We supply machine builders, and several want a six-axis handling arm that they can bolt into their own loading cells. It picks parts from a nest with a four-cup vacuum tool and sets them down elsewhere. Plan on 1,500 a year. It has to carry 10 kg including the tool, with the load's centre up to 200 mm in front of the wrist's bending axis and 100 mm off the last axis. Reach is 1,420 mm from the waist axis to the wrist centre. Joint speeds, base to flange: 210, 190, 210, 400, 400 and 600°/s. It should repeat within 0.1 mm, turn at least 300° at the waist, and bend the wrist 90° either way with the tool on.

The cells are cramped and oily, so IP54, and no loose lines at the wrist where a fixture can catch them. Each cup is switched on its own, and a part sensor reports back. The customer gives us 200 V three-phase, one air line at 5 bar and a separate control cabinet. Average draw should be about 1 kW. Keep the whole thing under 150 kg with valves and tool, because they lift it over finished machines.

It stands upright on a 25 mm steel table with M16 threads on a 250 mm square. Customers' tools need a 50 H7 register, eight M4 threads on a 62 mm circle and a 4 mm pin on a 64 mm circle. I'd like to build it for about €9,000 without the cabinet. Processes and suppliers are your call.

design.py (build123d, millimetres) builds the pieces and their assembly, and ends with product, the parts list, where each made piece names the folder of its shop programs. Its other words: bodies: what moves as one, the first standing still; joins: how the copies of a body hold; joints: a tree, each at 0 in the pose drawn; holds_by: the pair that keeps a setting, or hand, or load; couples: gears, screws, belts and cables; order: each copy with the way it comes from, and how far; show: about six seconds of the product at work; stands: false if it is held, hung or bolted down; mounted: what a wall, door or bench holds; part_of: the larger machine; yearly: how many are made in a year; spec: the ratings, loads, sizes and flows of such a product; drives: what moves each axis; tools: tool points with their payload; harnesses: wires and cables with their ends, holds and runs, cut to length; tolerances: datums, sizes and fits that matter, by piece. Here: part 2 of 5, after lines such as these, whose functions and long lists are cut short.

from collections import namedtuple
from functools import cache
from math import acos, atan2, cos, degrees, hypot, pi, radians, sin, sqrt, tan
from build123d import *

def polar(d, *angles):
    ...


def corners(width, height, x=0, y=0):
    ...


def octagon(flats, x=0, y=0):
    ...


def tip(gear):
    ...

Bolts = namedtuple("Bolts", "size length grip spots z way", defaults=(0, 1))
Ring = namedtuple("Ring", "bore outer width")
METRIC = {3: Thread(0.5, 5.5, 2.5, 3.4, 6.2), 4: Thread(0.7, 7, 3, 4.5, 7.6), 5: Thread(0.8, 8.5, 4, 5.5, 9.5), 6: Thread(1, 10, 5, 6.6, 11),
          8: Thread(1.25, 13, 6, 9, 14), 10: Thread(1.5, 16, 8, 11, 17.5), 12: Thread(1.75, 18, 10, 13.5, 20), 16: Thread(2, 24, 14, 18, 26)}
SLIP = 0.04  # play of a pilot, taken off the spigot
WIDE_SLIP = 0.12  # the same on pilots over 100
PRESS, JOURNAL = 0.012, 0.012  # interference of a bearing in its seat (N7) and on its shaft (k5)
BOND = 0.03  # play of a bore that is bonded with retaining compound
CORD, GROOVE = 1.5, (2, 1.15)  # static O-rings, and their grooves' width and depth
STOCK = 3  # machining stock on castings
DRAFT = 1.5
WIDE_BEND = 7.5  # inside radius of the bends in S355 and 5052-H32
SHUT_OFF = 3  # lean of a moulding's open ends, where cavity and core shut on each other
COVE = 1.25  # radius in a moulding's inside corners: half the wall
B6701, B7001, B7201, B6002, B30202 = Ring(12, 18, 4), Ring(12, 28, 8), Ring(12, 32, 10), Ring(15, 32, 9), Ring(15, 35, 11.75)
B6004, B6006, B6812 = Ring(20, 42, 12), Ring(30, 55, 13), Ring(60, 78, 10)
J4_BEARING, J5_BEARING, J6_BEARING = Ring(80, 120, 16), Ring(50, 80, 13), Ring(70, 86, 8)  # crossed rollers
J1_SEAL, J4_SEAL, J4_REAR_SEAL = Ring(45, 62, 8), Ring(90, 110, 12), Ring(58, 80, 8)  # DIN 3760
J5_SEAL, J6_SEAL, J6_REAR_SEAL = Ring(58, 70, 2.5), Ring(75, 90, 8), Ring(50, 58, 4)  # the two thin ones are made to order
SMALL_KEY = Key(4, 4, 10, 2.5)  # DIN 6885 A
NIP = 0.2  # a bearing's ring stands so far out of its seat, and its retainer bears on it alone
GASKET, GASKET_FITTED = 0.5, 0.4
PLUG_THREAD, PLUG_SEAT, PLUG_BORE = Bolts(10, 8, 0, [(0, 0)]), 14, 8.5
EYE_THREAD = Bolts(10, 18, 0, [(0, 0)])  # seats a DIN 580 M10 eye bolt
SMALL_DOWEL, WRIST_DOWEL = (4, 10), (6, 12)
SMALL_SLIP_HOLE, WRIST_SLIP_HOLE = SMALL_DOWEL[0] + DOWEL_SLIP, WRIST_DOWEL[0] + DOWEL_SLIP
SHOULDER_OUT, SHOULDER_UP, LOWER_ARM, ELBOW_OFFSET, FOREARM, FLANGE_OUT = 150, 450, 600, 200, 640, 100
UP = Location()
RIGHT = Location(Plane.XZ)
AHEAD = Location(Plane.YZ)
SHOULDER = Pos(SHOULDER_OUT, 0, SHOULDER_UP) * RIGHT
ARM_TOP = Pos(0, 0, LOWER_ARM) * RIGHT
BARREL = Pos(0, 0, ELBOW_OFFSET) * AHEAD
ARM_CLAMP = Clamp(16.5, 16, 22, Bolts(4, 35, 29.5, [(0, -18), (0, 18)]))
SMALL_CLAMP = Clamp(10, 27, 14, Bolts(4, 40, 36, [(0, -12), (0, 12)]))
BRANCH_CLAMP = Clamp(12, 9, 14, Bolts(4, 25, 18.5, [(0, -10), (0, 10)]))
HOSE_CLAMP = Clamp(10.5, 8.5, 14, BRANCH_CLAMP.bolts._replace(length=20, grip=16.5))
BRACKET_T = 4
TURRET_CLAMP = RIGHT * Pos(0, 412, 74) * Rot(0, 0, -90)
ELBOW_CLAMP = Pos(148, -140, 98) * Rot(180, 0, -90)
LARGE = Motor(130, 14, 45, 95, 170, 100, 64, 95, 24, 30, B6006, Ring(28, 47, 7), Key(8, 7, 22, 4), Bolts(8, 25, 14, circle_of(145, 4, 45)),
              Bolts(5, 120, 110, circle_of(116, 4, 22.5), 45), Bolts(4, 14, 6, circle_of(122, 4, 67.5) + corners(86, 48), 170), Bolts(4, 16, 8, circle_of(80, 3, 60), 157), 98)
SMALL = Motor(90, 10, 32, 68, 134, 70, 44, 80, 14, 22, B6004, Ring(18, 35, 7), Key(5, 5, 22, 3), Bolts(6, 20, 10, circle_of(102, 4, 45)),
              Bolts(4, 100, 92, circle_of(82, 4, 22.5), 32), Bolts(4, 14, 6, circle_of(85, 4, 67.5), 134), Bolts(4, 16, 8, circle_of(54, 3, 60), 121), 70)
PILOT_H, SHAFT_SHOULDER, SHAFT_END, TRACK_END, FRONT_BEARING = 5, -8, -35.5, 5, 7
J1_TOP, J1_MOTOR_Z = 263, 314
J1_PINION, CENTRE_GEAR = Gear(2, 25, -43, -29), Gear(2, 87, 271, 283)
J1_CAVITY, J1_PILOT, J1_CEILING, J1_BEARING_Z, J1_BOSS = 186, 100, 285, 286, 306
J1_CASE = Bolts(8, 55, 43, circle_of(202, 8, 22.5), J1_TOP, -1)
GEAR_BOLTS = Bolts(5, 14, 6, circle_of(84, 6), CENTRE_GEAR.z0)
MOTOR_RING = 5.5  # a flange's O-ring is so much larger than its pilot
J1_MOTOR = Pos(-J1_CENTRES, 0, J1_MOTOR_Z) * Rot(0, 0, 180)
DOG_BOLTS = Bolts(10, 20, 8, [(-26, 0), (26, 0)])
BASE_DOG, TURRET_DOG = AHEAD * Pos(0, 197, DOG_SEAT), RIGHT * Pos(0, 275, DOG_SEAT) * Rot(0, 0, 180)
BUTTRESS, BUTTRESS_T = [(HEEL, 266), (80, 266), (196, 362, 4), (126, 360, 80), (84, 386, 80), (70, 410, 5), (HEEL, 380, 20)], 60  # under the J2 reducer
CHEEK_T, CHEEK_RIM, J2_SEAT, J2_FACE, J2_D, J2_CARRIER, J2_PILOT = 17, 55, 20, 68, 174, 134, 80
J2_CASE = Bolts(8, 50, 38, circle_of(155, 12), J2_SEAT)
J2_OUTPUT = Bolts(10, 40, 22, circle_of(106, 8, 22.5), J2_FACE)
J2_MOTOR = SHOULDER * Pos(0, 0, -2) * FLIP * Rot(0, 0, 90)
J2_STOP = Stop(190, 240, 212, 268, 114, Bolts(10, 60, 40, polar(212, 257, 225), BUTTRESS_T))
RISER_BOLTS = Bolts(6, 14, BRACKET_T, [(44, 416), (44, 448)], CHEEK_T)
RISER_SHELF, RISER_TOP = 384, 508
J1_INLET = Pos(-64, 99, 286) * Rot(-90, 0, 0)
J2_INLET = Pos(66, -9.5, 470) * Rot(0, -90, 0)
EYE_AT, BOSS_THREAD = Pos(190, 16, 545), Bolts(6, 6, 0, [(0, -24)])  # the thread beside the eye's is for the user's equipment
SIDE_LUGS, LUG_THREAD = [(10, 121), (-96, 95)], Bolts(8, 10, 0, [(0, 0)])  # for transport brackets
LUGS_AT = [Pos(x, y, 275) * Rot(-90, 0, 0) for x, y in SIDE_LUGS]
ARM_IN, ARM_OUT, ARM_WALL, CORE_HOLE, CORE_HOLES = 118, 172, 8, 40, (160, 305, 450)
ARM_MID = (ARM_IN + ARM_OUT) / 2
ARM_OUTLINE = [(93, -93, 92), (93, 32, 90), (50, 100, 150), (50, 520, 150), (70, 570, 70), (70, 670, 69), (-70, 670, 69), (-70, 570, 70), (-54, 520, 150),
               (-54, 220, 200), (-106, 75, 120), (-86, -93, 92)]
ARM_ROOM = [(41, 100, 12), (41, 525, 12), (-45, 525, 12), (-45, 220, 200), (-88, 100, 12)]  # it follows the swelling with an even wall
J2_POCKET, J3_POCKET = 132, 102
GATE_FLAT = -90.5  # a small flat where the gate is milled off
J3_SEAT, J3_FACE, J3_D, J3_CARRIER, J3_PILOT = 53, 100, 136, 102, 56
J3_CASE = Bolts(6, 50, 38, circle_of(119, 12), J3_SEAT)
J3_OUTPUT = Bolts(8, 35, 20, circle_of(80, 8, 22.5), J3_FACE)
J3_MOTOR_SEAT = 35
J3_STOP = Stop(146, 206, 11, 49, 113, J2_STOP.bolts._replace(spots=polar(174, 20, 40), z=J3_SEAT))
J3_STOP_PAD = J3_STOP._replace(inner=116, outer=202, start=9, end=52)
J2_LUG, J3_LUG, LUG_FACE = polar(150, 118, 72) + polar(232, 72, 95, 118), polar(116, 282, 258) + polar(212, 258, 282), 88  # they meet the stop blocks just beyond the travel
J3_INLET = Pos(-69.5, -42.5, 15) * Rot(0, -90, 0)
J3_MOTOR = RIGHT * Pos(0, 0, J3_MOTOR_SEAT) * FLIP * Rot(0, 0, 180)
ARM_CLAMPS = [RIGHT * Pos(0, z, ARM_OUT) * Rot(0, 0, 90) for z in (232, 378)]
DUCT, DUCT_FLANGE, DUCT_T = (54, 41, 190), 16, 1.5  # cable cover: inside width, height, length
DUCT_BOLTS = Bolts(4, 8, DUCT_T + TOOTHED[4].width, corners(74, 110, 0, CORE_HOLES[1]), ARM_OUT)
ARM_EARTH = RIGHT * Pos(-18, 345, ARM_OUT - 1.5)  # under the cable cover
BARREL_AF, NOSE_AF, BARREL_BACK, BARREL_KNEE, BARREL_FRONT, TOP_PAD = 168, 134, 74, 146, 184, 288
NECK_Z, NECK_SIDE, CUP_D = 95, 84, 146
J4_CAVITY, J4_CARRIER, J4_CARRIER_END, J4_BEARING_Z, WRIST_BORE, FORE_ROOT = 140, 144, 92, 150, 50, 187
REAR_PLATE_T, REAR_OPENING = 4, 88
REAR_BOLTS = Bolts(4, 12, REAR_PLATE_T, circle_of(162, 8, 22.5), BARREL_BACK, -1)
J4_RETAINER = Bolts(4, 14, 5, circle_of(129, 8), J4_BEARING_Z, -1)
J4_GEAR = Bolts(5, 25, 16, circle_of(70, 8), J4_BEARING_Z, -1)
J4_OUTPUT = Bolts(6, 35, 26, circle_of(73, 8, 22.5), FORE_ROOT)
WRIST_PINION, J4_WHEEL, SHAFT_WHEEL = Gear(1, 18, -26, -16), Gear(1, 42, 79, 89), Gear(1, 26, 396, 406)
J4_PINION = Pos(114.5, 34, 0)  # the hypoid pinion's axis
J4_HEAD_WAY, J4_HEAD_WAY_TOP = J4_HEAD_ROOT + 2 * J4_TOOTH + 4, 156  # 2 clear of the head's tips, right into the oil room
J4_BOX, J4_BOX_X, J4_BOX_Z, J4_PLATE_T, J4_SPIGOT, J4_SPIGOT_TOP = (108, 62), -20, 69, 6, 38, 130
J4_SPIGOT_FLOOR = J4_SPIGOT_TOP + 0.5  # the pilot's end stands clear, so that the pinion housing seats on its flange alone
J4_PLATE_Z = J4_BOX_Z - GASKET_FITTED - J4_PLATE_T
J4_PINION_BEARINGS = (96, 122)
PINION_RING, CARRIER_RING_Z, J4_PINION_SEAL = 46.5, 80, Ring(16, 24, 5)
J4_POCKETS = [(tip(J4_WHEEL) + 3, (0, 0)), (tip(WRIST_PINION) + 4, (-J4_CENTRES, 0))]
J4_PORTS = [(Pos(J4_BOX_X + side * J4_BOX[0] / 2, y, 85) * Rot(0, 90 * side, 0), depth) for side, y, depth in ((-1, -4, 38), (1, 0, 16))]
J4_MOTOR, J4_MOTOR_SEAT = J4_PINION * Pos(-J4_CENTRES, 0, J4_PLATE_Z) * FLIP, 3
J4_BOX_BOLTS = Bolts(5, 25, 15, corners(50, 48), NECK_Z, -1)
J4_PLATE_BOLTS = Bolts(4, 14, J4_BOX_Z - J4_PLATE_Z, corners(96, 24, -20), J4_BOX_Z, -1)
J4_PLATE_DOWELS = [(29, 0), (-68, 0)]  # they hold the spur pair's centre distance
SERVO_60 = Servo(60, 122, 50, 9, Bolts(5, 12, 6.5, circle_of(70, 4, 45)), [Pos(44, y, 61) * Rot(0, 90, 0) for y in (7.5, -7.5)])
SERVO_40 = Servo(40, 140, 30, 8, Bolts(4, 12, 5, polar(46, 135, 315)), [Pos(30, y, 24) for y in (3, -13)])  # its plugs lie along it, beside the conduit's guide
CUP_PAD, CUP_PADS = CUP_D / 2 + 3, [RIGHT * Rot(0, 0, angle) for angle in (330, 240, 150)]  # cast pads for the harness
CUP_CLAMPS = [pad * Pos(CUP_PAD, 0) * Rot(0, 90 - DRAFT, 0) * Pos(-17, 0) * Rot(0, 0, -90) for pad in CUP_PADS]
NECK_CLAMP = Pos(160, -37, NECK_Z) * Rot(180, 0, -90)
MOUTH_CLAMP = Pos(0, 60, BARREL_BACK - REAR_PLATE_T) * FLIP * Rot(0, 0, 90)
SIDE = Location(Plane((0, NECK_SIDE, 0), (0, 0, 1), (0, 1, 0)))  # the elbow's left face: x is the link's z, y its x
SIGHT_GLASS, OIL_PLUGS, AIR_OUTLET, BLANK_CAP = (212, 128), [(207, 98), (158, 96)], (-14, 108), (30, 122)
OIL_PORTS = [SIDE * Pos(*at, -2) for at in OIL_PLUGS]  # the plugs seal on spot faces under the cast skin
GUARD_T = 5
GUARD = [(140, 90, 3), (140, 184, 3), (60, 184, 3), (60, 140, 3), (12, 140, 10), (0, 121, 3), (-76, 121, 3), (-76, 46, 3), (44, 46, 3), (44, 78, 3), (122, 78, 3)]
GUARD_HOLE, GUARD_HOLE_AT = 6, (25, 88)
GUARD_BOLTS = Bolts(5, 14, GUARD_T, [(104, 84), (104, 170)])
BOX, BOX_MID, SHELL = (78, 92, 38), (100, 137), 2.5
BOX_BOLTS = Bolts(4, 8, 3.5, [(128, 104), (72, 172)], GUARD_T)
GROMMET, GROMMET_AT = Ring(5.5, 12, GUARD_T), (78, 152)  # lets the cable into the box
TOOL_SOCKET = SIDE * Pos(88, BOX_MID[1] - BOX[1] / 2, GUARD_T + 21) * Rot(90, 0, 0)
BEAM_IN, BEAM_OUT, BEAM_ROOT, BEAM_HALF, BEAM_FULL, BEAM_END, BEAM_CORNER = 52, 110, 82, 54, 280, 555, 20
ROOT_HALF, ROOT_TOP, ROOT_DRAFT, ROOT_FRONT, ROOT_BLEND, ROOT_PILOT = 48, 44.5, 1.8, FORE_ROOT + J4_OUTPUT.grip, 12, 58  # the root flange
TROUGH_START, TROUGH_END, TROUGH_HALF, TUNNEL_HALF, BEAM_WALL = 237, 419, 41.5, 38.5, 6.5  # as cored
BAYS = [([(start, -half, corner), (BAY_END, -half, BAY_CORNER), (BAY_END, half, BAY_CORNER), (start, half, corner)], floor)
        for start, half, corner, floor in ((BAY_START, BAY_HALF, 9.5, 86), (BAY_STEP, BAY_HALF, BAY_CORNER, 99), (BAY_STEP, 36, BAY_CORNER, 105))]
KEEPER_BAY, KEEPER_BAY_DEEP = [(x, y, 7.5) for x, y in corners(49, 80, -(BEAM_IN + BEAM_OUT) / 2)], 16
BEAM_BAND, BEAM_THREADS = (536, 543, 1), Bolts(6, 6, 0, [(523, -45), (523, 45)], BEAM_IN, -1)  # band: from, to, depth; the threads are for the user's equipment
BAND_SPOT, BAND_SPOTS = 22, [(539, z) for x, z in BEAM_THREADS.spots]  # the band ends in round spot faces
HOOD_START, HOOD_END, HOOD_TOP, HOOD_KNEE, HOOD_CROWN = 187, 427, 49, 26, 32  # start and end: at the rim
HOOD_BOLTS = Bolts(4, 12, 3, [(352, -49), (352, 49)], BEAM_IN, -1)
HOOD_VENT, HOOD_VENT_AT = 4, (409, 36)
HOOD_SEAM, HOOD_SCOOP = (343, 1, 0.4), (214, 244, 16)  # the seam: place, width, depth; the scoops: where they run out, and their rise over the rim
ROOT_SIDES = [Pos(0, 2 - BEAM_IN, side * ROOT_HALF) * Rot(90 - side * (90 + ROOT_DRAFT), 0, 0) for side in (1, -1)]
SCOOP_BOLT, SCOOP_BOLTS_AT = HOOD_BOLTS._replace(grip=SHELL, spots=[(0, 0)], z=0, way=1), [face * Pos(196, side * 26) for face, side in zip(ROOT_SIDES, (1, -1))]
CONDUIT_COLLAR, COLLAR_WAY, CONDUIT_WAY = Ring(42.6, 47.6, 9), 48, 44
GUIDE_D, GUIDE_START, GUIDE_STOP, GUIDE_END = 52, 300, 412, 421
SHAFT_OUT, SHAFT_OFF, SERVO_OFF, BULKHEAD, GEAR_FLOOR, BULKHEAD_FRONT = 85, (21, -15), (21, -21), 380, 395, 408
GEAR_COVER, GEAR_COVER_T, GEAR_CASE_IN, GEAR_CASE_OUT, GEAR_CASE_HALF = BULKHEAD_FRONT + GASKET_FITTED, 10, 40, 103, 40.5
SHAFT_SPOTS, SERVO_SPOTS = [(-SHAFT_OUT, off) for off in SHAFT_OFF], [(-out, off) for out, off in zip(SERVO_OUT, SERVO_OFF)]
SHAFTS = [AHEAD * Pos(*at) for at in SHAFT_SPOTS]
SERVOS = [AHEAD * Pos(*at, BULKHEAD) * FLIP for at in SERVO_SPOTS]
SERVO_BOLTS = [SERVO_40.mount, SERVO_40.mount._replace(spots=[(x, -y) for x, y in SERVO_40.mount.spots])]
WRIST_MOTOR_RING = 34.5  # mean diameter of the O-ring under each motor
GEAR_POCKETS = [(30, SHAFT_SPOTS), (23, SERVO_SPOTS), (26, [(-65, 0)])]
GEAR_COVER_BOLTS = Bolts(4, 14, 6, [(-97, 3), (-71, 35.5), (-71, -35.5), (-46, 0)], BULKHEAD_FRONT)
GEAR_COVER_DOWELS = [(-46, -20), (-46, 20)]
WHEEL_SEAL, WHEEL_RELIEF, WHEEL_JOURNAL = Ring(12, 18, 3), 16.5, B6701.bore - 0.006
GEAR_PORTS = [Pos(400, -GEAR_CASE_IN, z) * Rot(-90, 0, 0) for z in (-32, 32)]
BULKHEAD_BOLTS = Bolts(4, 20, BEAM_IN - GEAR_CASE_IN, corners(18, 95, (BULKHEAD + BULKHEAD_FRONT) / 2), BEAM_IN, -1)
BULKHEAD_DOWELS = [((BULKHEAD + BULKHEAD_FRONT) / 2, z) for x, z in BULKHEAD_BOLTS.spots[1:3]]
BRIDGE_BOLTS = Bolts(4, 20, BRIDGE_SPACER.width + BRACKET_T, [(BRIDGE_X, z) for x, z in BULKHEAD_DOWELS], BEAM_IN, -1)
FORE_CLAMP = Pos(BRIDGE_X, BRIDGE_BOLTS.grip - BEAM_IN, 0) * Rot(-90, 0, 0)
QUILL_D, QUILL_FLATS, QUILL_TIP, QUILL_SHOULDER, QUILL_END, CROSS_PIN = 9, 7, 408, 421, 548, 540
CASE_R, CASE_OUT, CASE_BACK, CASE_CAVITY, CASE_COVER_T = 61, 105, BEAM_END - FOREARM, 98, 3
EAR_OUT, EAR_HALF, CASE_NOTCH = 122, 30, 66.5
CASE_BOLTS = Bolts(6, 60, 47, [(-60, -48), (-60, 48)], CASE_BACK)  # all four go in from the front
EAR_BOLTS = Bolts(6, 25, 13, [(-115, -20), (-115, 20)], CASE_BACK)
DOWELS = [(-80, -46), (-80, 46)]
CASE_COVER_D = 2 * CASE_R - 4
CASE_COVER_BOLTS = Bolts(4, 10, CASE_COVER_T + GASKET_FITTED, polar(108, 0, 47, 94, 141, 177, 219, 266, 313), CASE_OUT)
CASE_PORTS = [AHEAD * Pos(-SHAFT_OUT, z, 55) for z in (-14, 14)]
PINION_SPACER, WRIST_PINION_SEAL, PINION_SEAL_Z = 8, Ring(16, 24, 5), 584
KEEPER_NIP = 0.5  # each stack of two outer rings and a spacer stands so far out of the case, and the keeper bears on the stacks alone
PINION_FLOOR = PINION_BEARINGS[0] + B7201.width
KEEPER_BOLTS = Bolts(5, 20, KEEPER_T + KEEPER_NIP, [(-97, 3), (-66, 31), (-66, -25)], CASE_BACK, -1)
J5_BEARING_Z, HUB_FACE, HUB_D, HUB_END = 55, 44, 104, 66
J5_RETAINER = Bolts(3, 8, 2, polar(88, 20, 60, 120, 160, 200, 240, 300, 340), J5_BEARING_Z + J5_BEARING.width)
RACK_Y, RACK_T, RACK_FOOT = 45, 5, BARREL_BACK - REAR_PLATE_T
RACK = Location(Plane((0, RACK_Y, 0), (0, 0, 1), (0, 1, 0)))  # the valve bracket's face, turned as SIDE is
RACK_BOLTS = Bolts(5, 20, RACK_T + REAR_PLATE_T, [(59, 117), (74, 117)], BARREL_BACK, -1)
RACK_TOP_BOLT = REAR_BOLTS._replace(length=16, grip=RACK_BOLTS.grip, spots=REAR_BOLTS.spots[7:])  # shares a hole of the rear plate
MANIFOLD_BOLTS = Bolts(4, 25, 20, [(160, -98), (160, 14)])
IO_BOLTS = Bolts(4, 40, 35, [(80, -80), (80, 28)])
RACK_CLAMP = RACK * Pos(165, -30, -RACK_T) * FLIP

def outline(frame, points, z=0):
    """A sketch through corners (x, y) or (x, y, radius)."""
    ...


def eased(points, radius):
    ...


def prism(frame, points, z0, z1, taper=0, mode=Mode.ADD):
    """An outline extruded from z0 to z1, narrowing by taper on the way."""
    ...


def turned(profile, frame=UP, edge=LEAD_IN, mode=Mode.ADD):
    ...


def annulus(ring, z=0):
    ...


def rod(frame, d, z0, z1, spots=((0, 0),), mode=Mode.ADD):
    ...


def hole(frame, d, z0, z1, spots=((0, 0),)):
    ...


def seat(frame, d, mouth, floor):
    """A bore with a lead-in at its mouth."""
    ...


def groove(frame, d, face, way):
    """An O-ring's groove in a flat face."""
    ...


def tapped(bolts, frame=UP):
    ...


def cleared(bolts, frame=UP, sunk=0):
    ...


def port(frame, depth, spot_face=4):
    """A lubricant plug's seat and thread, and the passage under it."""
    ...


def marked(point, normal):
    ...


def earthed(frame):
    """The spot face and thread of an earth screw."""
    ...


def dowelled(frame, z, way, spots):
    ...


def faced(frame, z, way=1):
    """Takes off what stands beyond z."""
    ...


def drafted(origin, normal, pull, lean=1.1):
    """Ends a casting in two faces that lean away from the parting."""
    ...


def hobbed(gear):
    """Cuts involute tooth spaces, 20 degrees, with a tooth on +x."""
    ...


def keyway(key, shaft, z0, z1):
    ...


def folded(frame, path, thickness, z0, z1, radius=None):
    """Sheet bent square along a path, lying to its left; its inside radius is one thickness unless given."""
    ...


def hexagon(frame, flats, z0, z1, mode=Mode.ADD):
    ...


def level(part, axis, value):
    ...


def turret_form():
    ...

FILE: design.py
def make_turret():
    with BuildPart() as turret:
        add(turret_form())
        faced(UP, J1_TOP, -1)
        faced(EYE_AT, 0)
        faced(TURRET_DOG, 0)
        prism(J1_MOTOR, corners(140, 140), 0, 8, mode=Mode.SUBTRACT)
        hole(SHOULDER, J2_D + 2, J2_SEAT, J2_FACE)
        hole(SHOULDER, J2_STOP.outer + 4, BUTTRESS_T, J2_FACE)
        prism(J2_MOTOR, flange_outline(LARGE), 0, 5, mode=Mode.SUBTRACT)
        seat(UP, J1_CAVITY, J1_TOP, J1_CEILING)
        seat(UP, B6812.outer - PRESS, J1_CEILING, J1_BEARING_Z + B6812.width)
        hole(UP, 72, J1_CEILING, J1_BEARING_Z + B6812.width + 1)
        seat(UP, J1_SEAL.outer, J1_BEARING_Z + B6812.width + 1, J1_BOSS + 4)
        seat(J1_MOTOR, LARGE.pilot, 0, -6)
        hole(J1_MOTOR, 60, 0, -47)
        seat(SHOULDER, LARGE.pilot, J2_SEAT, 5)
        seat(J2_MOTOR, LARGE.pilot, 0, -10)
        for bolts, frame in ((J1_CASE, UP), (LARGE.mount, J1_MOTOR), (LARGE.mount, J2_MOTOR), (J2_CASE, SHOULDER), (J2_STOP.bolts, SHOULDER), (RISER_BOLTS, RIGHT),
                             (DOG_BOLTS, TURRET_DOG), (EYE_THREAD, EYE_AT), (BOSS_THREAD, EYE_AT), *((LUG_THREAD, lug) for lug in LUGS_AT)):
            tapped(bolts, frame)
        port(J1_INLET, 50, 8)
        prism(RIGHT, eased(corners(15, 29, J2_INLET.position.X - 7.5, J2_INLET.position.Z + 1), 7.1), 1, J2_SEAT, mode=Mode.SUBTRACT)
        port(J2_INLET, 45, 0)
        marked((242, -10, SHOULDER_UP), (1, 0, 0))
    return turret.part


CENTRE_GEAR_BLANK = [(66, CENTRE_GEAR.z0), (tip(CENTRE_GEAR), CENTRE_GEAR.z0), (tip(CENTRE_GEAR), CENTRE_GEAR.z1), (100, CENTRE_GEAR.z1),
                     (100, CENTRE_GEAR.z0 + GEAR_BOLTS.grip), (66, CENTRE_GEAR.z0 + GEAR_BOLTS.grip)]


def make_centre_gear():
    with BuildPart() as gear:
        turned(CENTRE_GEAR_BLANK)
        cleared(GEAR_BOLTS)
        hobbed(CENTRE_GEAR)
    return gear.part


J1_PINION_BLANK = [(34, J1_PINION.z0), (tip(J1_PINION), J1_PINION.z0), (tip(J1_PINION), J1_PINION.z1), (42, J1_PINION.z1), (42, SHAFT_SHOULDER),
                   (LARGE.shaft, SHAFT_SHOULDER), (LARGE.shaft, SHAFT_END - 0.5), (34, SHAFT_END - 0.5)]


def make_j1_pinion():
    with BuildPart() as pinion:
        turned(J1_PINION_BLANK)
        keyway(LARGE.key, LARGE.shaft, J1_PINION.z0, SHAFT_SHOULDER)
        hobbed(J1_PINION)
    return pinion.part


def sector(stop):
    angles = (stop.start, (stop.start + stop.end) / 2, stop.end)
    points = polar(stop.inner, *angles) + polar(stop.outer, *angles[::-1])
    return [(*corner, 40 if k % 3 == 1 else 3) for k, corner in enumerate(points)]


def stop_block(stop):
    with BuildPart() as block:
        prism(UP, sector(stop), stop.bolts.z, stop.top)
        cleared(stop.bolts, sunk=stop.top)
    return block.part


def make_stop_block():
    return stop_block(J2_STOP)


def make_j3_stop_block():
    return stop_block(J3_STOP)


def make_riser_bracket():
    clamp = TURRET_CLAMP.position
    with BuildPart() as bracket:
        folded(AHEAD, [(clamp.Y, clamp.Z + 11), (clamp.Y, RISER_SHELF), (-CHEEK_T, RISER_SHELF), (-CHEEK_T, RISER_TOP), (-50, RISER_TOP)], BRACKET_T, -42, 53)
        prism(RIGHT, eased(corners(60, 60, 60, 376), 3), 0, 40, mode=Mode.SUBTRACT)  # clears the buttress
        prism(RIGHT, corners(60, 120, 60, 376), 40, -clamp.Y, mode=Mode.SUBTRACT)
        prism(RIGHT, eased(corners(50, 66, 0, 447), 10), 0, 44, mode=Mode.SUBTRACT)  # the harness passes here
        cleared(RISER_BOLTS, RIGHT)
        tapped(ARM_CLAMP.bolts, TURRET_CLAMP)
    return bracket.part


# ======== Lower arm

@cache
def lower_arm_form():
    with BuildPart() as form:
        for face in (ARM_IN, ARM_OUT):
            prism(RIGHT, ARM_OUTLINE, ARM_MID, face, 2)
        fillet(level(form, Axis.Y, -ARM_IN) + level(form, Axis.Y, -ARM_OUT), 7)
        turned([(0, ARM_MID - 8), (J2_D + 6, ARM_MID - 8), (J2_D - 2, J2_FACE - STOCK), (0, J2_FACE - STOCK)], RIGHT, 0)
        turned([(0, ARM_MID - 8), (J3_D - 1, ARM_MID - 8), (J3_D - 5, J3_FACE - STOCK), (0, J3_FACE - STOCK)], ARM_TOP, 0)
        for frame, points in ((RIGHT, J2_LUG), (ARM_TOP, J3_LUG)):
            with BuildPart() as lug:
                prism(frame, eased(points, 8), ARM_IN + 2, LUG_FACE, 6 if points is J2_LUG else 2)
                fillet(level(lug, Axis.Y, -LUG_FACE), 3)
                if points is J2_LUG:  # it blends into the arm's face
                    prism(frame, corners(118, 90, -9, 90), ARM_IN, ARM_IN + 2)
                    fillet(level(lug, Axis.Y, -ARM_IN).filter_by(lambda edge: edge.length < 80), 6)
    return form.part


@cache
def lower_arm_room():
    with BuildPart() as room:
        for face in (ARM_IN + ARM_WALL, ARM_OUT - ARM_WALL):
            prism(RIGHT, ARM_ROOM, ARM_MID, face, 2)
        fillet(level(room, Axis.Y, -ARM_IN - ARM_WALL) + level(room, Axis.Y, ARM_WALL - ARM_OUT), 3)
        rod(RIGHT, CORE_HOLE, ARM_IN, ARM_OUT, [(0, z) for z in CORE_HOLES])
    return room.part


def make_lower_arm():
    with BuildPart() as arm:
        add(lower_arm_form())
        add(lower_arm_room(), mode=Mode.SUBTRACT)
        for frame, bolts, d, pocket, pilot in ((RIGHT, J2_OUTPUT, J2_D, J2_POCKET, J2_PILOT), (ARM_TOP, J3_OUTPUT, J3_D, J3_POCKET, J3_PILOT)):
            hole(frame, d + 4, J2_FACE - 5, bolts.z)
            hole(frame, pocket, bolts.z + bolts.grip, ARM_OUT)
            seat(frame, pilot, bolts.z, bolts.z + bolts.grip)
            cleared(bolts, frame)
        for place in ARM_CLAMPS:
            tapped(ARM_CLAMP.bolts, place)
        hole(RIGHT, DUCT_BOLTS.size, ARM_OUT, ARM_OUT - ARM_WALL - 4, DUCT_BOLTS.spots)
        earthed(ARM_EARTH)
        faced(UP, GATE_FLAT, -1)
        marked((J2_D / 2 - 0.5, -J2_FACE - 4, 0), (1, 0, 0))
        marked((2 - J3_D / 2, -J3_FACE - 4, LOWER_ARM), (-1, 0, 0))
    return arm.part


def make_cable_cover():
    (width, height, length), foot = DUCT, DUCT[0] / 2 + DUCT_FLANGE
    with BuildPart() as cover:
        folded(RIGHT, [(-foot, 0), (-width / 2, 0), (-width / 2, height), (width / 2, height), (width / 2, 0), (foot, 0)], DUCT_T, -length / 2, length / 2)
        cleared(DUCT_BOLTS, Pos(0, -CORE_HOLES[1], -ARM_OUT))
    return cover.part


# ======== Elbow

def barrel_section(flats, x):
    points, ridge = octagon(flats), flats * 0.505  # the ridges give the draft at the parting
    return outline(BARREL, points[:2] + [(0, ridge)] + points[2:6] + [(0, -ridge)] + points[6:], x)


@cache
def elbow_form():
    back, front, r = BARREL_BACK - 6, BARREL_FRONT + 6, CUP_D / 2
    with BuildPart() as form:
        loft([barrel_section(BARREL_AF, back), barrel_section(BARREL_AF, BARREL_KNEE), barrel_section(NOSE_AF - 5, front)], ruled=True)
        low = NECK_Z - 4
        prism(RIGHT, [(back, low), (front, low), (front, 142), (132, 200), (back, 200)], 0, -NECK_SIDE, 1.1)
        prism(RIGHT, [(back, low), (front, low), (front, 142), (132, 200), (back, 200)], 0, J3_SEAT - 3, 1.1)
        for side in (1, -1):
            prism(RIGHT, [(back, 260), (136, 260), (136, TOP_PAD + STOCK), (back, TOP_PAD + STOCK)], 0, side * 45, 1.1)
        drafted((BARREL_BACK - 4, 0, 0), (-1, 0, 0), (0, 1, 0))
        drafted((BARREL_FRONT + 4, 0, 0), (1, 0, 0), (0, 1, 0))
        prism(RIGHT, [(r, -r, r - 1), (r, 30, 40), (112, 100), (76, 112), (20, 78, 30), (-r, 74, r - 1), (-r, -r, r - 1)], 0, J3_SEAT - 3, DRAFT)  # the cup round the J3 motor
        prism(RIGHT, sector(J3_STOP_PAD), 0, J3_SEAT + STOCK, 2)  # pad for the stop block
        for pad in CUP_PADS:
            prism(pad, eased(corners(12, 22, CUP_PAD - 6), 3), 0, 34, DRAFT)
        turned([(0, 45), (J3_D + 2, 45), (J3_D, J3_SEAT + STOCK), (0, J3_SEAT + STOCK)], RIGHT, 0)
        turned([(0, -2), (34, -2), (30, 3), (0, 3)], SIDE * Pos(*SIGHT_GLASS), 0)
    return form.part


J3_RECESS = eased(corners(100, 100), 12)


@cache
def elbow_room():
    """The oil room as cast; the seats at its ends are bored."""
    with BuildPart() as room:
        turned([(0, BARREL_BACK - 8), (J4_CAVITY - 4, BARREL_BACK - 8), (J4_CAVITY - 5, J4_BEARING_Z - STOCK, 3), (102, J4_BEARING_Z - STOCK), (102, BARREL_FRONT + 8), (0, BARREL_FRONT + 8)], BARREL, 0)
    return room.part


ELBOW_BRACKET_BOLTS = RISER_BOLTS._replace(spots=[(ELBOW_CLAMP.position.X + x, 119) for x in (-13, 13)], z=J3_SEAT - 3)
PAD_THREADS = Bolts(6, 6, 0, [(124, -34), (124, 34)], TOP_PAD)  # for the user's equipment
FILLER_AT = Pos(122, 0, TOP_PAD)


def make_elbow_housing():
    with BuildPart() as housing:
        add(elbow_form())
        faced(AHEAD, BARREL_FRONT)
        faced(UP, TOP_PAD)
        prism(AHEAD, [(20, 80), (100, 80), (100, 300), (-100, 300), (-100, 112), (20, 112)], BARREL_BACK - 8, BARREL_BACK, mode=Mode.SUBTRACT)
        prism(UP, [(60, 0), (60, 100), (200, 100), (200, -60), (112, -60), (112, 0)], NECK_Z - 8, NECK_Z, mode=Mode.SUBTRACT)
        faced(RIGHT, BARREL_AF / 2)
        hole(RIGHT, J3_STOP.outer + 12, J3_SEAT, J3_SEAT + 5)
        prism(RIGHT, J3_RECESS, 0, J3_MOTOR_SEAT, mode=Mode.SUBTRACT)
        seat(RIGHT, SMALL.pilot, J3_SEAT, 42)
        seat(J3_MOTOR, SMALL.pilot, 0, -9)
        seat(BARREL, J4_CARRIER, BARREL_BACK, J4_CARRIER_END)
        hole(BARREL, J4_CAVITY, BARREL_BACK, J4_BEARING_Z + NIP)
        seat(BARREL, J4_BEARING.outer, J4_BEARING_Z + NIP, J4_BEARING_Z + J4_BEARING.width)
        hole(BARREL, 106, J4_BEARING_Z, BARREL_FRONT)
        seat(BARREL, J4_SEAL.outer, BARREL_FRONT, BARREL_FRONT - J4_SEAL.width)
        seat(J4_PINION, J4_SPIGOT, NECK_Z, J4_SPIGOT_FLOOR)
        hole(J4_PINION, J4_HEAD_WAY, NECK_Z, J4_HEAD_WAY_TOP)
        groove(J4_PINION, PINION_RING, NECK_Z, 1)
        for bolts, frame in ((J3_CASE, RIGHT), (SMALL.mount, J3_MOTOR), (REAR_BOLTS, BARREL), (J4_RETAINER, BARREL), (J4_BOX_BOLTS, J4_PINION), (GUARD_BOLTS, SIDE),
                             (RACK_BOLTS, AHEAD), (ELBOW_BRACKET_BOLTS, RIGHT), (J3_STOP.bolts, RIGHT), (PAD_THREADS, UP), (PLUG_THREAD, FILLER_AT),
                             (ARM_CLAMP.bolts, NECK_CLAMP), *((BRANCH_CLAMP.bolts, place) for place in CUP_CLAMPS)):
            tapped(bolts, frame)
        for frame in OIL_PORTS:
            port(frame, 34)
        hole(FILLER_AT, PLUG_BORE, 0, -22)
        port(J3_INLET, 37)
        marked((1 - CUP_D / 2, 7 - J3_SEAT, 0), (-1, 0, 0))
        marked((BARREL_FRONT - 4, -NOSE_AF / 2 - 1.5, ELBOW_OFFSET), (0, -1, 0))
        hole(SIDE, 16, 3, -22, [SIGHT_GLASS])
    return housing.part


J4_TRACKS = [(J4_REAR_SEAL.bore, 76, 88), (J4_SEAL.bore, J4_BEARING_Z + J4_BEARING.width, FORE_ROOT)]  # diameter, from, to
J4_SEATS = [(B6812.bore + JOURNAL, J4_TRACKS[0][2], J4_BEARING_Z + NIP), (J4_BEARING.bore, J4_BEARING_Z + NIP, J4_TRACKS[1][1])]
J4_SPINDLE = [(WRIST_BORE, J4_TRACKS[0][1], 1.5), *((d, z) for d, *ends in (J4_TRACKS[0], *J4_SEATS, J4_TRACKS[1], (ROOT_PILOT - SLIP, FORE_ROOT, FORE_ROOT + 4)) for z in ends), (WRIST_BORE, FORE_ROOT + 4, 1.5)]


def make_j4_spindle():
    with BuildPart() as spindle:
        turned(J4_SPINDLE)
        tapped(J4_GEAR)
        tapped(J4_OUTPUT)
    return spindle.part


def make_j4_retainer():
    with BuildPart() as retainer:
        turned(annulus(Ring(108, J4_CAVITY - 1, J4_RETAINER.grip), J4_BEARING_Z - J4_RETAINER.grip), edge=0)
        cleared(J4_RETAINER)
    return retainer.part


BEARING_CARRIER = [(J4_REAR_SEAL.outer, BARREL_BACK), (J4_CARRIER - WIDE_SLIP, BARREL_BACK), (J4_CARRIER - WIDE_SLIP, J4_CARRIER_END), (90, J4_CARRIER_END), (90, 100),
                   (B6812.outer - PRESS, 100), (B6812.outer - PRESS, 90), (73, 90), (73, 86), (J4_REAR_SEAL.outer, 86)]


def make_bearing_carrier():
    with BuildPart() as carrier:
        turned(BEARING_CARRIER)
        turned(annulus(Ring(J4_CARRIER - 2 * GROOVE[1], J4_CARRIER, GROOVE[0]), CARRIER_RING_Z), edge=0, mode=Mode.SUBTRACT)
    return carrier.part

def make_rear_plate():
    with BuildPart() as plate:
        prism(UP, eased(octagon(BARREL_AF - 3), 6), BARREL_BACK - REAR_PLATE_T, BARREL_BACK)
        hole(UP, REAR_OPENING, BARREL_BACK - REAR_PLATE_T, BARREL_BACK)
        cleared(REAR_BOLTS)
        tapped(HOSE_CLAMP.bolts, MOUTH_CLAMP)
    return plate.part


def make_pinion_housing():
    lower, upper = J4_PINION_BEARINGS
    with BuildPart() as housing:
        prism(UP, eased(corners(*J4_BOX, J4_BOX_X), 5), J4_BOX_Z, NECK_Z)
        turned([(0, NECK_Z), (J4_SPIGOT - SLIP, NECK_Z, 0), (J4_SPIGOT - SLIP, J4_SPIGOT_TOP), (0, J4_SPIGOT_TOP)])
        for d, at in J4_POCKETS:
            hole(UP, d, J4_BOX_Z, J4_WHEEL.z1 + 1, [at])
        hole(UP, B7001.outer - PRESS, J4_BOX_Z, lower + B7001.width)
        hole(UP, J4_PINION_SEAL.outer, lower, upper)
        seat(UP, B7001.outer - PRESS, J4_SPIGOT_TOP, upper)
        cleared(J4_BOX_BOLTS, sunk=11)
        tapped(J4_PLATE_BOLTS)
        dowelled(UP, J4_BOX_Z, 1, J4_PLATE_DOWELS)
        for frame, depth in J4_PORTS:
            port(frame, depth, 0)
    return housing.part


def make_motor_plate():
    motor = J4_PINION.inverse() * J4_MOTOR
    with BuildPart() as plate:
        prism(UP, eased(corners(*J4_BOX, J4_BOX_X), 5), J4_PLATE_Z, J4_PLATE_Z + J4_PLATE_T)
        hole(motor, J4_POCKETS[1][0], 0, -J4_PLATE_T)
        seat(motor, SERVO_60.pilot, 0, -J4_MOTOR_SEAT)
        groove(motor, SERVO_60.pilot + MOTOR_RING, 0, -1)
        hole(UP, SMALL_SLIP_HOLE, J4_PLATE_Z, J4_BOX_Z, J4_PLATE_DOWELS)
        cleared(J4_PLATE_BOLTS)
        tapped(SERVO_60.mount, motor)
    return plate.part


def make_motor_gasket():
    with BuildPart() as gasket:
        prism(UP, eased(corners(*J4_BOX, J4_BOX_X), 5), J4_BOX_Z - GASKET, J4_BOX_Z)
        for d, at in J4_POCKETS:
            hole(UP, d - 2, J4_BOX_Z - GASKET, J4_BOX_Z, [at])
        hole(UP, SMALL_DOWEL[0] + 0.5, J4_BOX_Z - GASKET, J4_BOX_Z, J4_PLATE_DOWELS)
        cleared(J4_PLATE_BOLTS)
    return gasket.part


J4_WHEEL_BLANK = [(B7001.bore, J4_WHEEL.z0), (tip(J4_WHEEL), J4_WHEEL.z0), (tip(J4_WHEEL), J4_WHEEL.z1), (19, J4_WHEEL.z1), (19, J4_PINION_BEARINGS[0]), (B7001.bore, J4_PINION_BEARINGS[0])]


def make_j4_wheel():
    with BuildPart() as wheel:
        turned(J4_WHEEL_BLANK)
        keyway(SMALL_KEY, B7001.bore, J4_WHEEL.z0, J4_PINION_BEARINGS[0])
        hobbed(J4_WHEEL)
    return wheel.part


def make_guard():
    with BuildPart() as guard:
        prism(UP, GUARD, 0, GUARD_T)
        hole(UP, 14.5, 0, GUARD_T, [AIR_OUTLET])
        hole(UP, 22, 0, GUARD_T, [BLANK_CAP])
        hole(UP, GUARD_HOLE, 0, GUARD_T, [GUARD_HOLE_AT])
        hole(UP, GROMMET.outer, 0, GUARD_T, [GROMMET_AT])
        cleared(GUARD_BOLTS)
        tapped(BOX_BOLTS)
    return guard.part


def well(frame, spots, floor, top, grow, mode=Mode.ADD):
    """The drafted wells in which a cover's M4 screws sit; grow gives their outsides."""
    for x, y in spots:
        d = METRIC[4].counterbore + 0.4 + 2 * grow
        turned([(0, floor), (d, floor), (d + abs(top - floor) / 45, top), (0, top)], frame * Pos(x, y), 0, mode)


BOX_RIM = GUARD_T + GASKET_FITTED


def make_box_gasket():
    with BuildPart() as gasket:
        prism(UP, eased(corners(*BOX[:2], *BOX_MID), 5), GUARD_T, GUARD_T + GASKET)
        hole(UP, GROMMET.outer + 8, GUARD_T, GUARD_T + GASKET, [GROMMET_AT])
        hole(UP, METRIC[GUARD_BOLTS.size].counterbore, GUARD_T, GUARD_T + GASKET, GUARD_BOLTS.spots[1:])
        cleared(BOX_BOLTS)
    return gasket.part


@cache
def connector_box_form():
    top = GUARD_T + BOX[2]
    with BuildPart() as form:
        prism(UP, eased(corners(*BOX[:2], *BOX_MID), 5), BOX_RIM, top, 1)
        fillet(level(form, Axis.Z, top), 3)
        prism(SIDE.inverse() * TOOL_SOCKET, [(-16, GASKET_FITTED - 21), (16, GASKET_FITTED - 21), (15.5, 13, 12), (-15.5, 13, 12)], -2, 0)  # flat seat for the socket
        well(UP, BOX_BOLTS.spots, GUARD_T + BOX_BOLTS.grip, top, 0, Mode.SUBTRACT)
    return form.part


@cache
def connector_box_room():
    top = GUARD_T + BOX[2] - SHELL
    with BuildPart() as room:
        prism(UP, eased(corners(BOX[0] - 2 * SHELL, BOX[1] - 2 * SHELL, *BOX_MID), 5 - SHELL), BOX_RIM, top, 1)
        fillet(level(room, Axis.Z, top), 1)
        well(UP, BOX_BOLTS.spots, BOX_RIM, top, 2, Mode.SUBTRACT)
        rod(UP, METRIC[4].clearance, BOX_RIM, GUARD_T + BOX_BOLTS.grip, BOX_BOLTS.spots)
    return room.part


def make_connector_box():
    with BuildPart() as box:
        add(connector_box_form())
        add(connector_box_room(), mode=Mode.SUBTRACT)
        hole(SIDE.inverse() * TOOL_SOCKET, 20.4, -5, 1)
    return box.part


def make_elbow_bracket():
    shelf, wall = ELBOW_CLAMP.position, -ELBOW_BRACKET_BOLTS.z
    with BuildPart() as bracket:
        folded(AHEAD, [(shelf.Y - 13, shelf.Z), (wall, shelf.Z), (wall, 128)], BRACKET_T, shelf.X - 25, shelf.X + 25, WIDE_BEND)
        cleared(ELBOW_BRACKET_BOLTS, RIGHT)
        tapped(ARM_CLAMP.bolts, ELBOW_CLAMP)
    return bracket.part


def make_valve_bracket():
    with BuildPart() as bracket:
        folded(UP, [(-108, RACK_Y - RACK_T), (RACK_FOOT, RACK_Y - RACK_T), (RACK_FOOT, 83)], RACK_T, 50, 196)
        prism(RIGHT, [(38, 40), (38, 98, 3), (90, 98), (90, 40)], 0, -100, mode=Mode.SUBTRACT)
        prism(RIGHT, [(22, 200), (44, 180, 3), (90, 180), (90, 200)], 0, -100, mode=Mode.SUBTRACT)
        cleared(RACK_BOLTS, AHEAD)
        cleared(RACK_TOP_BOLT, BARREL)
        for bolts, frame in ((MANIFOLD_BOLTS, RACK), (IO_BOLTS, RACK), (SMALL_CLAMP.bolts, RACK_CLAMP)):
            tapped(bolts, frame)
    return bracket.part


# ======== Forearm

def beam_section(x, half, wall, radius):
    """The side beam deepens smoothly from its root."""
    t = min(max((x - FORE_ROOT + 25) / (BEAM_FULL - FORE_ROOT + 25), 0), 1)
    out = BEAM_ROOT + (BEAM_OUT - BEAM_ROOT) * t * t * (3 - 2 * t) - wall
    lean = (out - BEAM_IN + 2) * tan(radians(DRAFT))
    return outline(AHEAD, [(2 - BEAM_IN, -half), (2 - BEAM_IN, half), (-out, half - lean, radius), (-out, lean - half, radius)], x)


def beam(start, end, half, wall, radius):
    loft([beam_section(start + (BEAM_FULL - start) * k / 5, half, wall, radius) for k in range(6)])
    extrude(beam_section(BEAM_FULL, half, wall, radius), amount=end - BEAM_FULL, dir=(1, 0, 0))


@cache
def forearm_form():
    with BuildPart() as form:
        with BuildPart():  # root flange
            top = ROOT_HALF - (ROOT_TOP + BEAM_IN - 2) * tan(radians(ROOT_DRAFT))
            prism(AHEAD, [(2 - BEAM_IN, -ROOT_HALF), (ROOT_TOP, -top, 44), (ROOT_TOP, top, 44), (2 - BEAM_IN, ROOT_HALF)], FORE_ROOT - 6, TROUGH_START)
            prism(UP, [(ROOT_FRONT + 4, 1.5 - BEAM_IN, ROOT_BLEND), (BEAM_FULL, 1.5 - BEAM_IN), (BEAM_FULL, 50), (ROOT_FRONT + 2, 50)], -60, 60, mode=Mode.SUBTRACT)
        beam(FORE_ROOT - 6, BEAM_END + 6, BEAM_HALF, 0, BEAM_CORNER)
        prism(RIGHT, eased(corners(44, 2 * EAR_HALF, BEAM_END), 6), BEAM_OUT - 2, EAR_OUT, 3)
        drafted((FORE_ROOT - 4, 2 - BEAM_IN, 0), (-1, 0, 0), (0, 1, 0))
        drafted((BEAM_END + STOCK, 2 - BEAM_IN, 0), (1, 0, 0), (0, 1, 0))
    return form.part


TUNNEL = [(x, y, 6 if x < -SHAFT_OUT else 9) for x, y in corners(BEAM_OUT - BEAM_IN - 2 * BEAM_WALL, 2 * TUNNEL_HALF, -(BEAM_IN + BEAM_OUT) / 2)]


@cache
def forearm_room():
    with BuildPart() as room:
        beam(TROUGH_START, TROUGH_END, TROUGH_HALF, BEAM_WALL, 6)
        prism(AHEAD, TUNNEL, TROUGH_END, BEAM_END + 8)
    return room.part


def make_forearm():
    joint = Pos(FOREARM, 0, 0) * AHEAD
    with BuildPart() as arm:
        add(forearm_form())
        add(forearm_room(), mode=Mode.SUBTRACT)
        faced(AHEAD, FORE_ROOT, -1)
        faced(AHEAD, BEAM_END)
        prism(UP, [(ROOT_FRONT, -BEAM_IN, ROOT_BLEND), (BEAM_END, -BEAM_IN), (BEAM_END, 50), (ROOT_FRONT, 50)], -60, 60, mode=Mode.SUBTRACT)
        for points, floor in BAYS:
            prism(RIGHT, points, BEAM_IN, floor, mode=Mode.SUBTRACT)
        prism(AHEAD, KEEPER_BAY, BEAM_END - KEEPER_BAY_DEEP, BEAM_END, mode=Mode.SUBTRACT)
        for side in (1, -1):  # the cover's rim runs on beside the root flange
            prism(AHEAD, corners(8, 10, 4 - BEAM_IN, side * (BEAM_HALF + 1)), FORE_ROOT, BEAM_FULL, mode=Mode.SUBTRACT)
        seat(AHEAD, ROOT_PILOT, FORE_ROOT, ROOT_FRONT)
        cleared(J4_OUTPUT, AHEAD)
        start, end, depth = BEAM_BAND
        prism(RIGHT, corners(end - start, 120, (start + end) / 2), BEAM_IN, BEAM_IN + depth, mode=Mode.SUBTRACT)
        hole(RIGHT, BAND_SPOT, BEAM_IN, BEAM_IN + depth, BAND_SPOTS)
        hole(AHEAD, WRIST_SLIP_HOLE, BEAM_END - 9, BEAM_END, DOWELS)
        dowelled(RIGHT, BEAM_IN, 1, BULKHEAD_DOWELS)
        for bolts, frame in ((CASE_BOLTS, joint), (EAR_BOLTS, joint), (HOOD_BOLTS, RIGHT), (BULKHEAD_BOLTS, RIGHT), (BRIDGE_BOLTS, RIGHT), (BEAM_THREADS, RIGHT),
                             *((SCOOP_BOLT, place) for place in SCOOP_BOLTS_AT)):
            tapped(bolts, frame)
        marked((FORE_ROOT + 4, -BEAM_ROOT - 4, 0), (0, -1, 0))
    return arm.part


def hood_end(x, way):
    drafted((x, -BEAM_IN, 0), (way, 0, 0), (0, 1, 0), SHUT_OFF)


def hood(inset, start):
    """The forearm cover's body, inset all round but at its rim and its open rear."""
    half, lean = BEAM_HALF + 2 - inset, (BEAM_IN + HOOD_KNEE) * tan(radians(1))
    side = [(-BEAM_IN, half), (HOOD_KNEE - 0.4 * inset, half - lean, 10 - inset), (HOOD_TOP - inset, HOOD_CROWN - 0.4 * inset, 10 - inset)]
    prism(AHEAD, side + [(p[0], -p[1], *p[2:]) for p in side[::-1]], start, HOOD_END)
    hood_end(HOOD_END - inset, 1)
    (flat, out, rise), floor = HOOD_SCOOP, SHELL - inset
    for face, hand in zip(ROOT_SIDES, (-1, 1)):
        with BuildPart() as scoop:
            prism(face * RIGHT, [(start, floor), (flat, floor, 40), (out, floor + 9), (start, floor + 9)], hand * (rise - inset), hand * 110)
            if not inset:
                ledge = scoop.faces().sort_by(Axis.Y)[0]
                fillet(ledge.edges().filter_by(GeomType.CIRCLE), COVE)
        add(scoop.part, mode=Mode.SUBTRACT)


@cache
def forearm_cover_form():
    with BuildPart() as form:
        hood(0, HOOD_START - 2)
        hood_end(HOOD_START - 1, -1)
        with BuildPart(mode=Mode.SUBTRACT):  # seam
            x, width, depth = HOOD_SEAM
            prism(AHEAD, corners(60, 120, HOOD_KNEE + 30), x, x + width)
            with BuildPart(mode=Mode.SUBTRACT):
                hood(depth, HOOD_START - 2)
        well(RIGHT, HOOD_BOLTS.spots, BEAM_IN - HOOD_BOLTS.grip, -HOOD_TOP, 0, Mode.SUBTRACT)
    return form.part


@cache
def forearm_cover_room():
    with BuildPart() as room:
        hood(SHELL, HOOD_START - 2)
        fillet(room.faces().sort_by(Axis.X)[-1].edges() - level(room, Axis.Y, -BEAM_IN), COVE)
        for side in ROOT_SIDES:  # under the scoops' ledges
            ledge = room.faces().filter_by(Plane(side * RIGHT)).sort_by_distance(side.position)[0]
            fillet(ledge.edges().sort_by(SortBy.LENGTH)[-1], COVE)
        fillet(room.edges().filter_by(lambda edge: HOOD_START < edge.center().X < HOOD_SCOOP[0] and edge.center().Y > HOOD_KNEE), COVE)  # where they meet the roof
        hood_end(HOOD_START - 1, -1)
        for x, z in HOOD_BOLTS.spots:
            prism(RIGHT, eased(corners(14.6, 24, x, z + (4.7 if z > 0 else -4.7)), 7), -HOOD_TOP, BEAM_IN, 0.65, Mode.SUBTRACT)
            fillet(room.new_edges.filter_by(lambda edge: edge.center().Y > 1 - BEAM_IN), COVE)
        with BuildPart():  # arch for the conduit
            prism(AHEAD, [(-BEAM_IN, -31), (29, -29, 28), (29, 29, 28), (-BEAM_IN, 31)], HOOD_END - 8, HOOD_END)
            hood_end(HOOD_END, 1)
        rod(RIGHT, METRIC[4].clearance, BEAM_IN, BEAM_IN - HOOD_BOLTS.grip, HOOD_BOLTS.spots)
        with BuildPart():
            rod(RIGHT, HOOD_VENT, 0, -HOOD_TOP, [HOOD_VENT_AT])
            add(forearm_cover_form(), mode=Mode.INTERSECT)
    return room.part


def make_forearm_cover():
    with BuildPart() as cover:
        add(forearm_cover_form())
        add(forearm_cover_room(), mode=Mode.SUBTRACT)
        for place in SCOOP_BOLTS_AT:
            cleared(SCOOP_BOLT, place)
    return cover.part


def gear_case_outline(*inner):
    side = [(-GEAR_CASE_OUT, GEAR_CASE_HALF, 17), *inner]
    return side + [(p[0], -p[1], *p[2:]) for p in side[::-1]]


def make_motor_bracket():
    ear = [(-BEAM_IN, GEAR_CASE_HALF - 0.3, 3.1), (-BEAM_IN, 52), (-GEAR_CASE_IN, 52)]
    with BuildPart() as bracket:
        prism(AHEAD, gear_case_outline(*ear), BULKHEAD, BULKHEAD_FRONT)
        for d, spots in GEAR_POCKETS:
            hole(AHEAD, d, GEAR_FLOOR, BULKHEAD_FRONT, spots)
        for servo, shaft, bolts in zip(SERVOS, SHAFTS, SERVO_BOLTS):
            seat(servo, SERVO_40.pilot, 0, -3)
            groove(servo, WRIST_MOTOR_RING, 0, -1)
            hole(servo, tip(WRIST_PINION) + 1, 0, BULKHEAD - GEAR_FLOOR)
            seat(shaft, B6701.outer - PRESS, GEAR_FLOOR, GEAR_FLOOR - B6701.width)
            hole(shaft, WHEEL_RELIEF, GEAR_FLOOR, GEAR_FLOOR - B6701.width - 0.5)
            tapped(bolts, servo)
        for frame in GEAR_PORTS:
            port(frame, 23, 0)
        tapped(GEAR_COVER_BOLTS, AHEAD)
        dowelled(AHEAD, BULKHEAD_FRONT, -1, GEAR_COVER_DOWELS)
        cleared(BULKHEAD_BOLTS, RIGHT)
        hole(RIGHT, SMALL_SLIP_HOLE, GEAR_CASE_IN, BEAM_IN, BULKHEAD_DOWELS)
    return bracket.part


def make_gear_gasket():
    with BuildPart() as gasket:
        prism(UP, gear_case_outline((-GEAR_CASE_IN, GEAR_CASE_HALF, 2)), BULKHEAD_FRONT, BULKHEAD_FRONT + GASKET)
        for d, spots in (*GEAR_POCKETS, (SMALL_DOWEL[0] + 0.5, GEAR_COVER_DOWELS)):
            hole(UP, d, BULKHEAD_FRONT, BULKHEAD_FRONT + GASKET, spots)
        cleared(GEAR_COVER_BOLTS)
    return gasket.part


def make_gear_cover():
    front = GEAR_COVER + GEAR_COVER_T
    with BuildPart() as cover:
        prism(AHEAD, gear_case_outline((-GEAR_CASE_IN, GEAR_CASE_HALF, 2), (-GEAR_CASE_IN, 29, 6), (29, 29, 28)), GEAR_COVER, front)
        seat(AHEAD, GUIDE_D, GEAR_COVER, front)
        for shaft in SHAFTS:
            seat(shaft, B6701.outer - PRESS, GEAR_COVER, GEAR_COVER + B6701.width)
            seat(shaft, WHEEL_SEAL.outer, front, front - WHEEL_SEAL.width)
            hole(shaft, WHEEL_RELIEF, GEAR_COVER, front)
        cleared(GEAR_COVER_BOLTS, AHEAD, GEAR_COVER_T)
        hole(AHEAD, SMALL_SLIP_HOLE, GEAR_COVER, front, GEAR_COVER_DOWELS)
    return cover.part


CONDUIT_GUIDE = [(COLLAR_WAY, GUIDE_START), (GUIDE_D, GUIDE_START), (GUIDE_D, GEAR_COVER - 3), (GUIDE_D + 4, GEAR_COVER - 3), (GUIDE_D + 4, GEAR_COVER), (GUIDE_D - BOND, GEAR_COVER),
                 (GUIDE_D - BOND, GUIDE_END), (COLLAR_WAY, GUIDE_END), (CONDUIT_WAY + 1, GUIDE_END - 3), (CONDUIT_WAY, GUIDE_STOP + 3), (CONDUIT_WAY, GUIDE_STOP), (COLLAR_WAY, GUIDE_STOP)]


def make_conduit_guide():
    with BuildPart() as guide:
        turned(CONDUIT_GUIDE)
    return guide.part


def make_clamp_bridge():
    with BuildPart() as bridge:
        prism(UP, eased(corners(16, 104), 3), -BRACKET_T, 0)
        cleared(BRIDGE_BOLTS, FORE_CLAMP.inverse() * RIGHT)
        tapped(SMALL_CLAMP.bolts)
    return bridge.part


SET_SCREW_Z, PINION_HUB, HUB_WALL = -11, -6, 3.5


def pinion_blank(servo):
    bore, hub, (_, _, z0, z1) = servo.shaft + BOND, servo.shaft + 2 * HUB_WALL, WRIST_PINION
    return [(bore, z0), (tip(WRIST_PINION), z0), (tip(WRIST_PINION), z1), (hub, z1), (hub, PINION_HUB), (bore, PINION_HUB)]


def motor_pinion(servo):
    with BuildPart() as pinion:
        turned(pinion_blank(servo))
        hole(AHEAD, 3, 0, 9, [(0, SET_SCREW_Z)])
        hobbed(WRIST_PINION)
    return pinion.part


def make_j4_motor_pinion():
    return motor_pinion(SERVO_60)


def make_wrist_pinion():
    return motor_pinion(SERVO_40)


WHEEL_ENDS = (GEAR_FLOOR - B6701.width, GEAR_COVER + GEAR_COVER_T + 1)
SHAFT_WHEEL_BLANK = [(QUILL_FLATS, WHEEL_ENDS[0], 1), (WHEEL_JOURNAL, WHEEL_ENDS[0]), (WHEEL_JOURNAL, GEAR_FLOOR), (14, GEAR_FLOOR), (14, SHAFT_WHEEL.z0), (tip(SHAFT_WHEEL), SHAFT_WHEEL.z0),
                     (tip(SHAFT_WHEEL), SHAFT_WHEEL.z1), (14, SHAFT_WHEEL.z1), (14, GEAR_COVER - 0.2), (WHEEL_JOURNAL, GEAR_COVER - 0.2), (WHEEL_JOURNAL, WHEEL_ENDS[1]), (QUILL_FLATS, WHEEL_ENDS[1], 1)]


def make_shaft_wheel():
    with BuildPart() as wheel:
        turned(SHAFT_WHEEL_BLANK)
        hexagon(UP, QUILL_FLATS, *WHEEL_ENDS, Mode.SUBTRACT)
        hobbed(SHAFT_WHEEL)
    return wheel.part


QUILL_SOCKET = (9, 18)
DRIVE_SHAFT = [(0, QUILL_TIP), (QUILL_D, QUILL_TIP, 1.5), (QUILL_D, QUILL_END - 34), (14, QUILL_END - 24), (14, QUILL_END), (0, QUILL_END)]


def make_drive_shaft():
    with BuildPart() as shaft:
        turned(DRIVE_SHAFT)
        seat(UP, QUILL_SOCKET[0], QUILL_END, QUILL_END - QUILL_SOCKET[1])
        with BuildPart(mode=Mode.SUBTRACT):
            rod(UP, QUILL_D + 1, QUILL_TIP, QUILL_SHOULDER)
            hexagon(UP, QUILL_FLATS - BOND, QUILL_TIP, QUILL_SHOULDER, Mode.SUBTRACT)
        hole(AHEAD, 3, -8, 8, [(0, CROSS_PIN)])
    return shaft.part


# ======== Wrist

@cache
def wrist_case_form():
    back, floor = CASE_BACK - 4, J5_RETAINER.z + 2
    with BuildPart() as form:
        prism(RIGHT, [(back, -BEAM_HALF), (CASE_R, -CASE_R - 5.5, CASE_R), (CASE_R, CASE_R + 5.5, CASE_R), (back, BEAM_HALF)], BEAM_IN - 2, CASE_OUT + 2, DRAFT)
        prism(RIGHT, corners(EAR_BOLTS.grip + 8, 2 * EAR_HALF + 2, back + EAR_BOLTS.grip / 2 + 4), BEAM_IN - 2, EAR_OUT, DRAFT)
        turned([(0, BEAM_IN - 2), (64, BEAM_IN - 2), (66, floor), (CASE_CAVITY - 6, floor, 2), (CASE_CAVITY - 4, CASE_OUT + 2), (0, CASE_OUT + 2)], RIGHT, 0, Mode.SUBTRACT)
    return form.part


def make_wrist_case():
    with BuildPart() as case:
        add(wrist_case_form())
        faced(RIGHT, BEAM_IN, -1)
        faced(AHEAD, CASE_BACK, -1)
        with BuildPart(mode=Mode.SUBTRACT):  # the cover's face runs round the ear
            prism(RIGHT, corners(200, 200), CASE_OUT, EAR_OUT)
            prism(RIGHT, corners(2 * EAR_BOLTS.grip, 2 * EAR_HALF - 4, CASE_BACK), CASE_OUT, EAR_OUT, mode=Mode.SUBTRACT)
        seat(RIGHT, CASE_CAVITY, CASE_OUT, J5_RETAINER.z - NIP)
        seat(RIGHT, J5_BEARING.outer, J5_RETAINER.z - NIP, J5_BEARING_Z)
        seat(RIGHT, J5_SEAL.outer, BEAM_IN, J5_BEARING_Z)
        for shaft in SHAFTS:
            seat(shaft, B7201.outer, CASE_BACK, PINION_FLOOR - FOREARM)
            seat(shaft, WRIST_PINION_SEAL.outer, PINION_FLOOR - FOREARM, PINION_SEAL_Z + WRIST_PINION_SEAL.width - FOREARM)
            hole(shaft, WRIST_PINION_SEAL.bore + 1, CASE_BACK, -38)
        hole(AHEAD, WRIST_DOWEL[0], CASE_BACK, CASE_BACK + 8, DOWELS)
        cleared(CASE_BOLTS, AHEAD, 2 * CASE_R)
        for side in (1, -1):  # notches, in which the two long counterbores start square
            prism(RIGHT, eased(corners(40, 40, 36, side * 61.5), 3.1), BEAM_IN, CASE_NOTCH, mode=Mode.SUBTRACT)
        cleared(EAR_BOLTS, AHEAD)
        for bolts, frame in ((KEEPER_BOLTS, AHEAD), (J5_RETAINER, RIGHT), (CASE_COVER_BOLTS, RIGHT)):
            tapped(bolts, frame)
        for frame in CASE_PORTS:
            port(frame, 14, 8)
        marked((0, -BEAM_IN - 4, CASE_R), (0, 0, 1))
    return case.part


def make_wrist_cover():
    with BuildPart() as cover:
        rod(UP, CASE_COVER_D, CASE_OUT + GASKET_FITTED, CASE_OUT + CASE_COVER_BOLTS.grip)
        cleared(CASE_COVER_BOLTS)
    return cover.part


def make_wrist_gasket():
    with BuildPart() as gasket:
        turned(annulus(Ring(CASE_CAVITY, CASE_COVER_D, GASKET), CASE_OUT), edge=0)
        cleared(CASE_COVER_BOLTS)
    return gasket.part


def make_bearing_keeper():
    with BuildPart() as keeper:
        prism(UP, eased(corners(44, 70, -81, 3), 7), CASE_BACK - KEEPER_BOLTS.grip, CASE_BACK - KEEPER_NIP)
        hole(UP, 26, CASE_BACK - KEEPER_BOLTS.grip, CASE_BACK, SHAFT_SPOTS)
        cleared(KEEPER_BOLTS)
    return keeper.part


BEARING_SPACER = annulus(Ring(26, B7201.outer - 0.2, PINION_SPACER))


def make_bearing_spacer():
    with BuildPart() as spacer:
        turned(BEARING_SPACER, edge=0)
    return spacer.part


J5_RETAINER_RING = annulus(Ring(70, CASE_CAVITY - 1, 5), J5_RETAINER.z)


def make_j5_retainer():
    with BuildPart() as retainer:
        turned(J5_RETAINER_RING)
        cleared(J5_RETAINER, sunk=3)
    return retainer.part
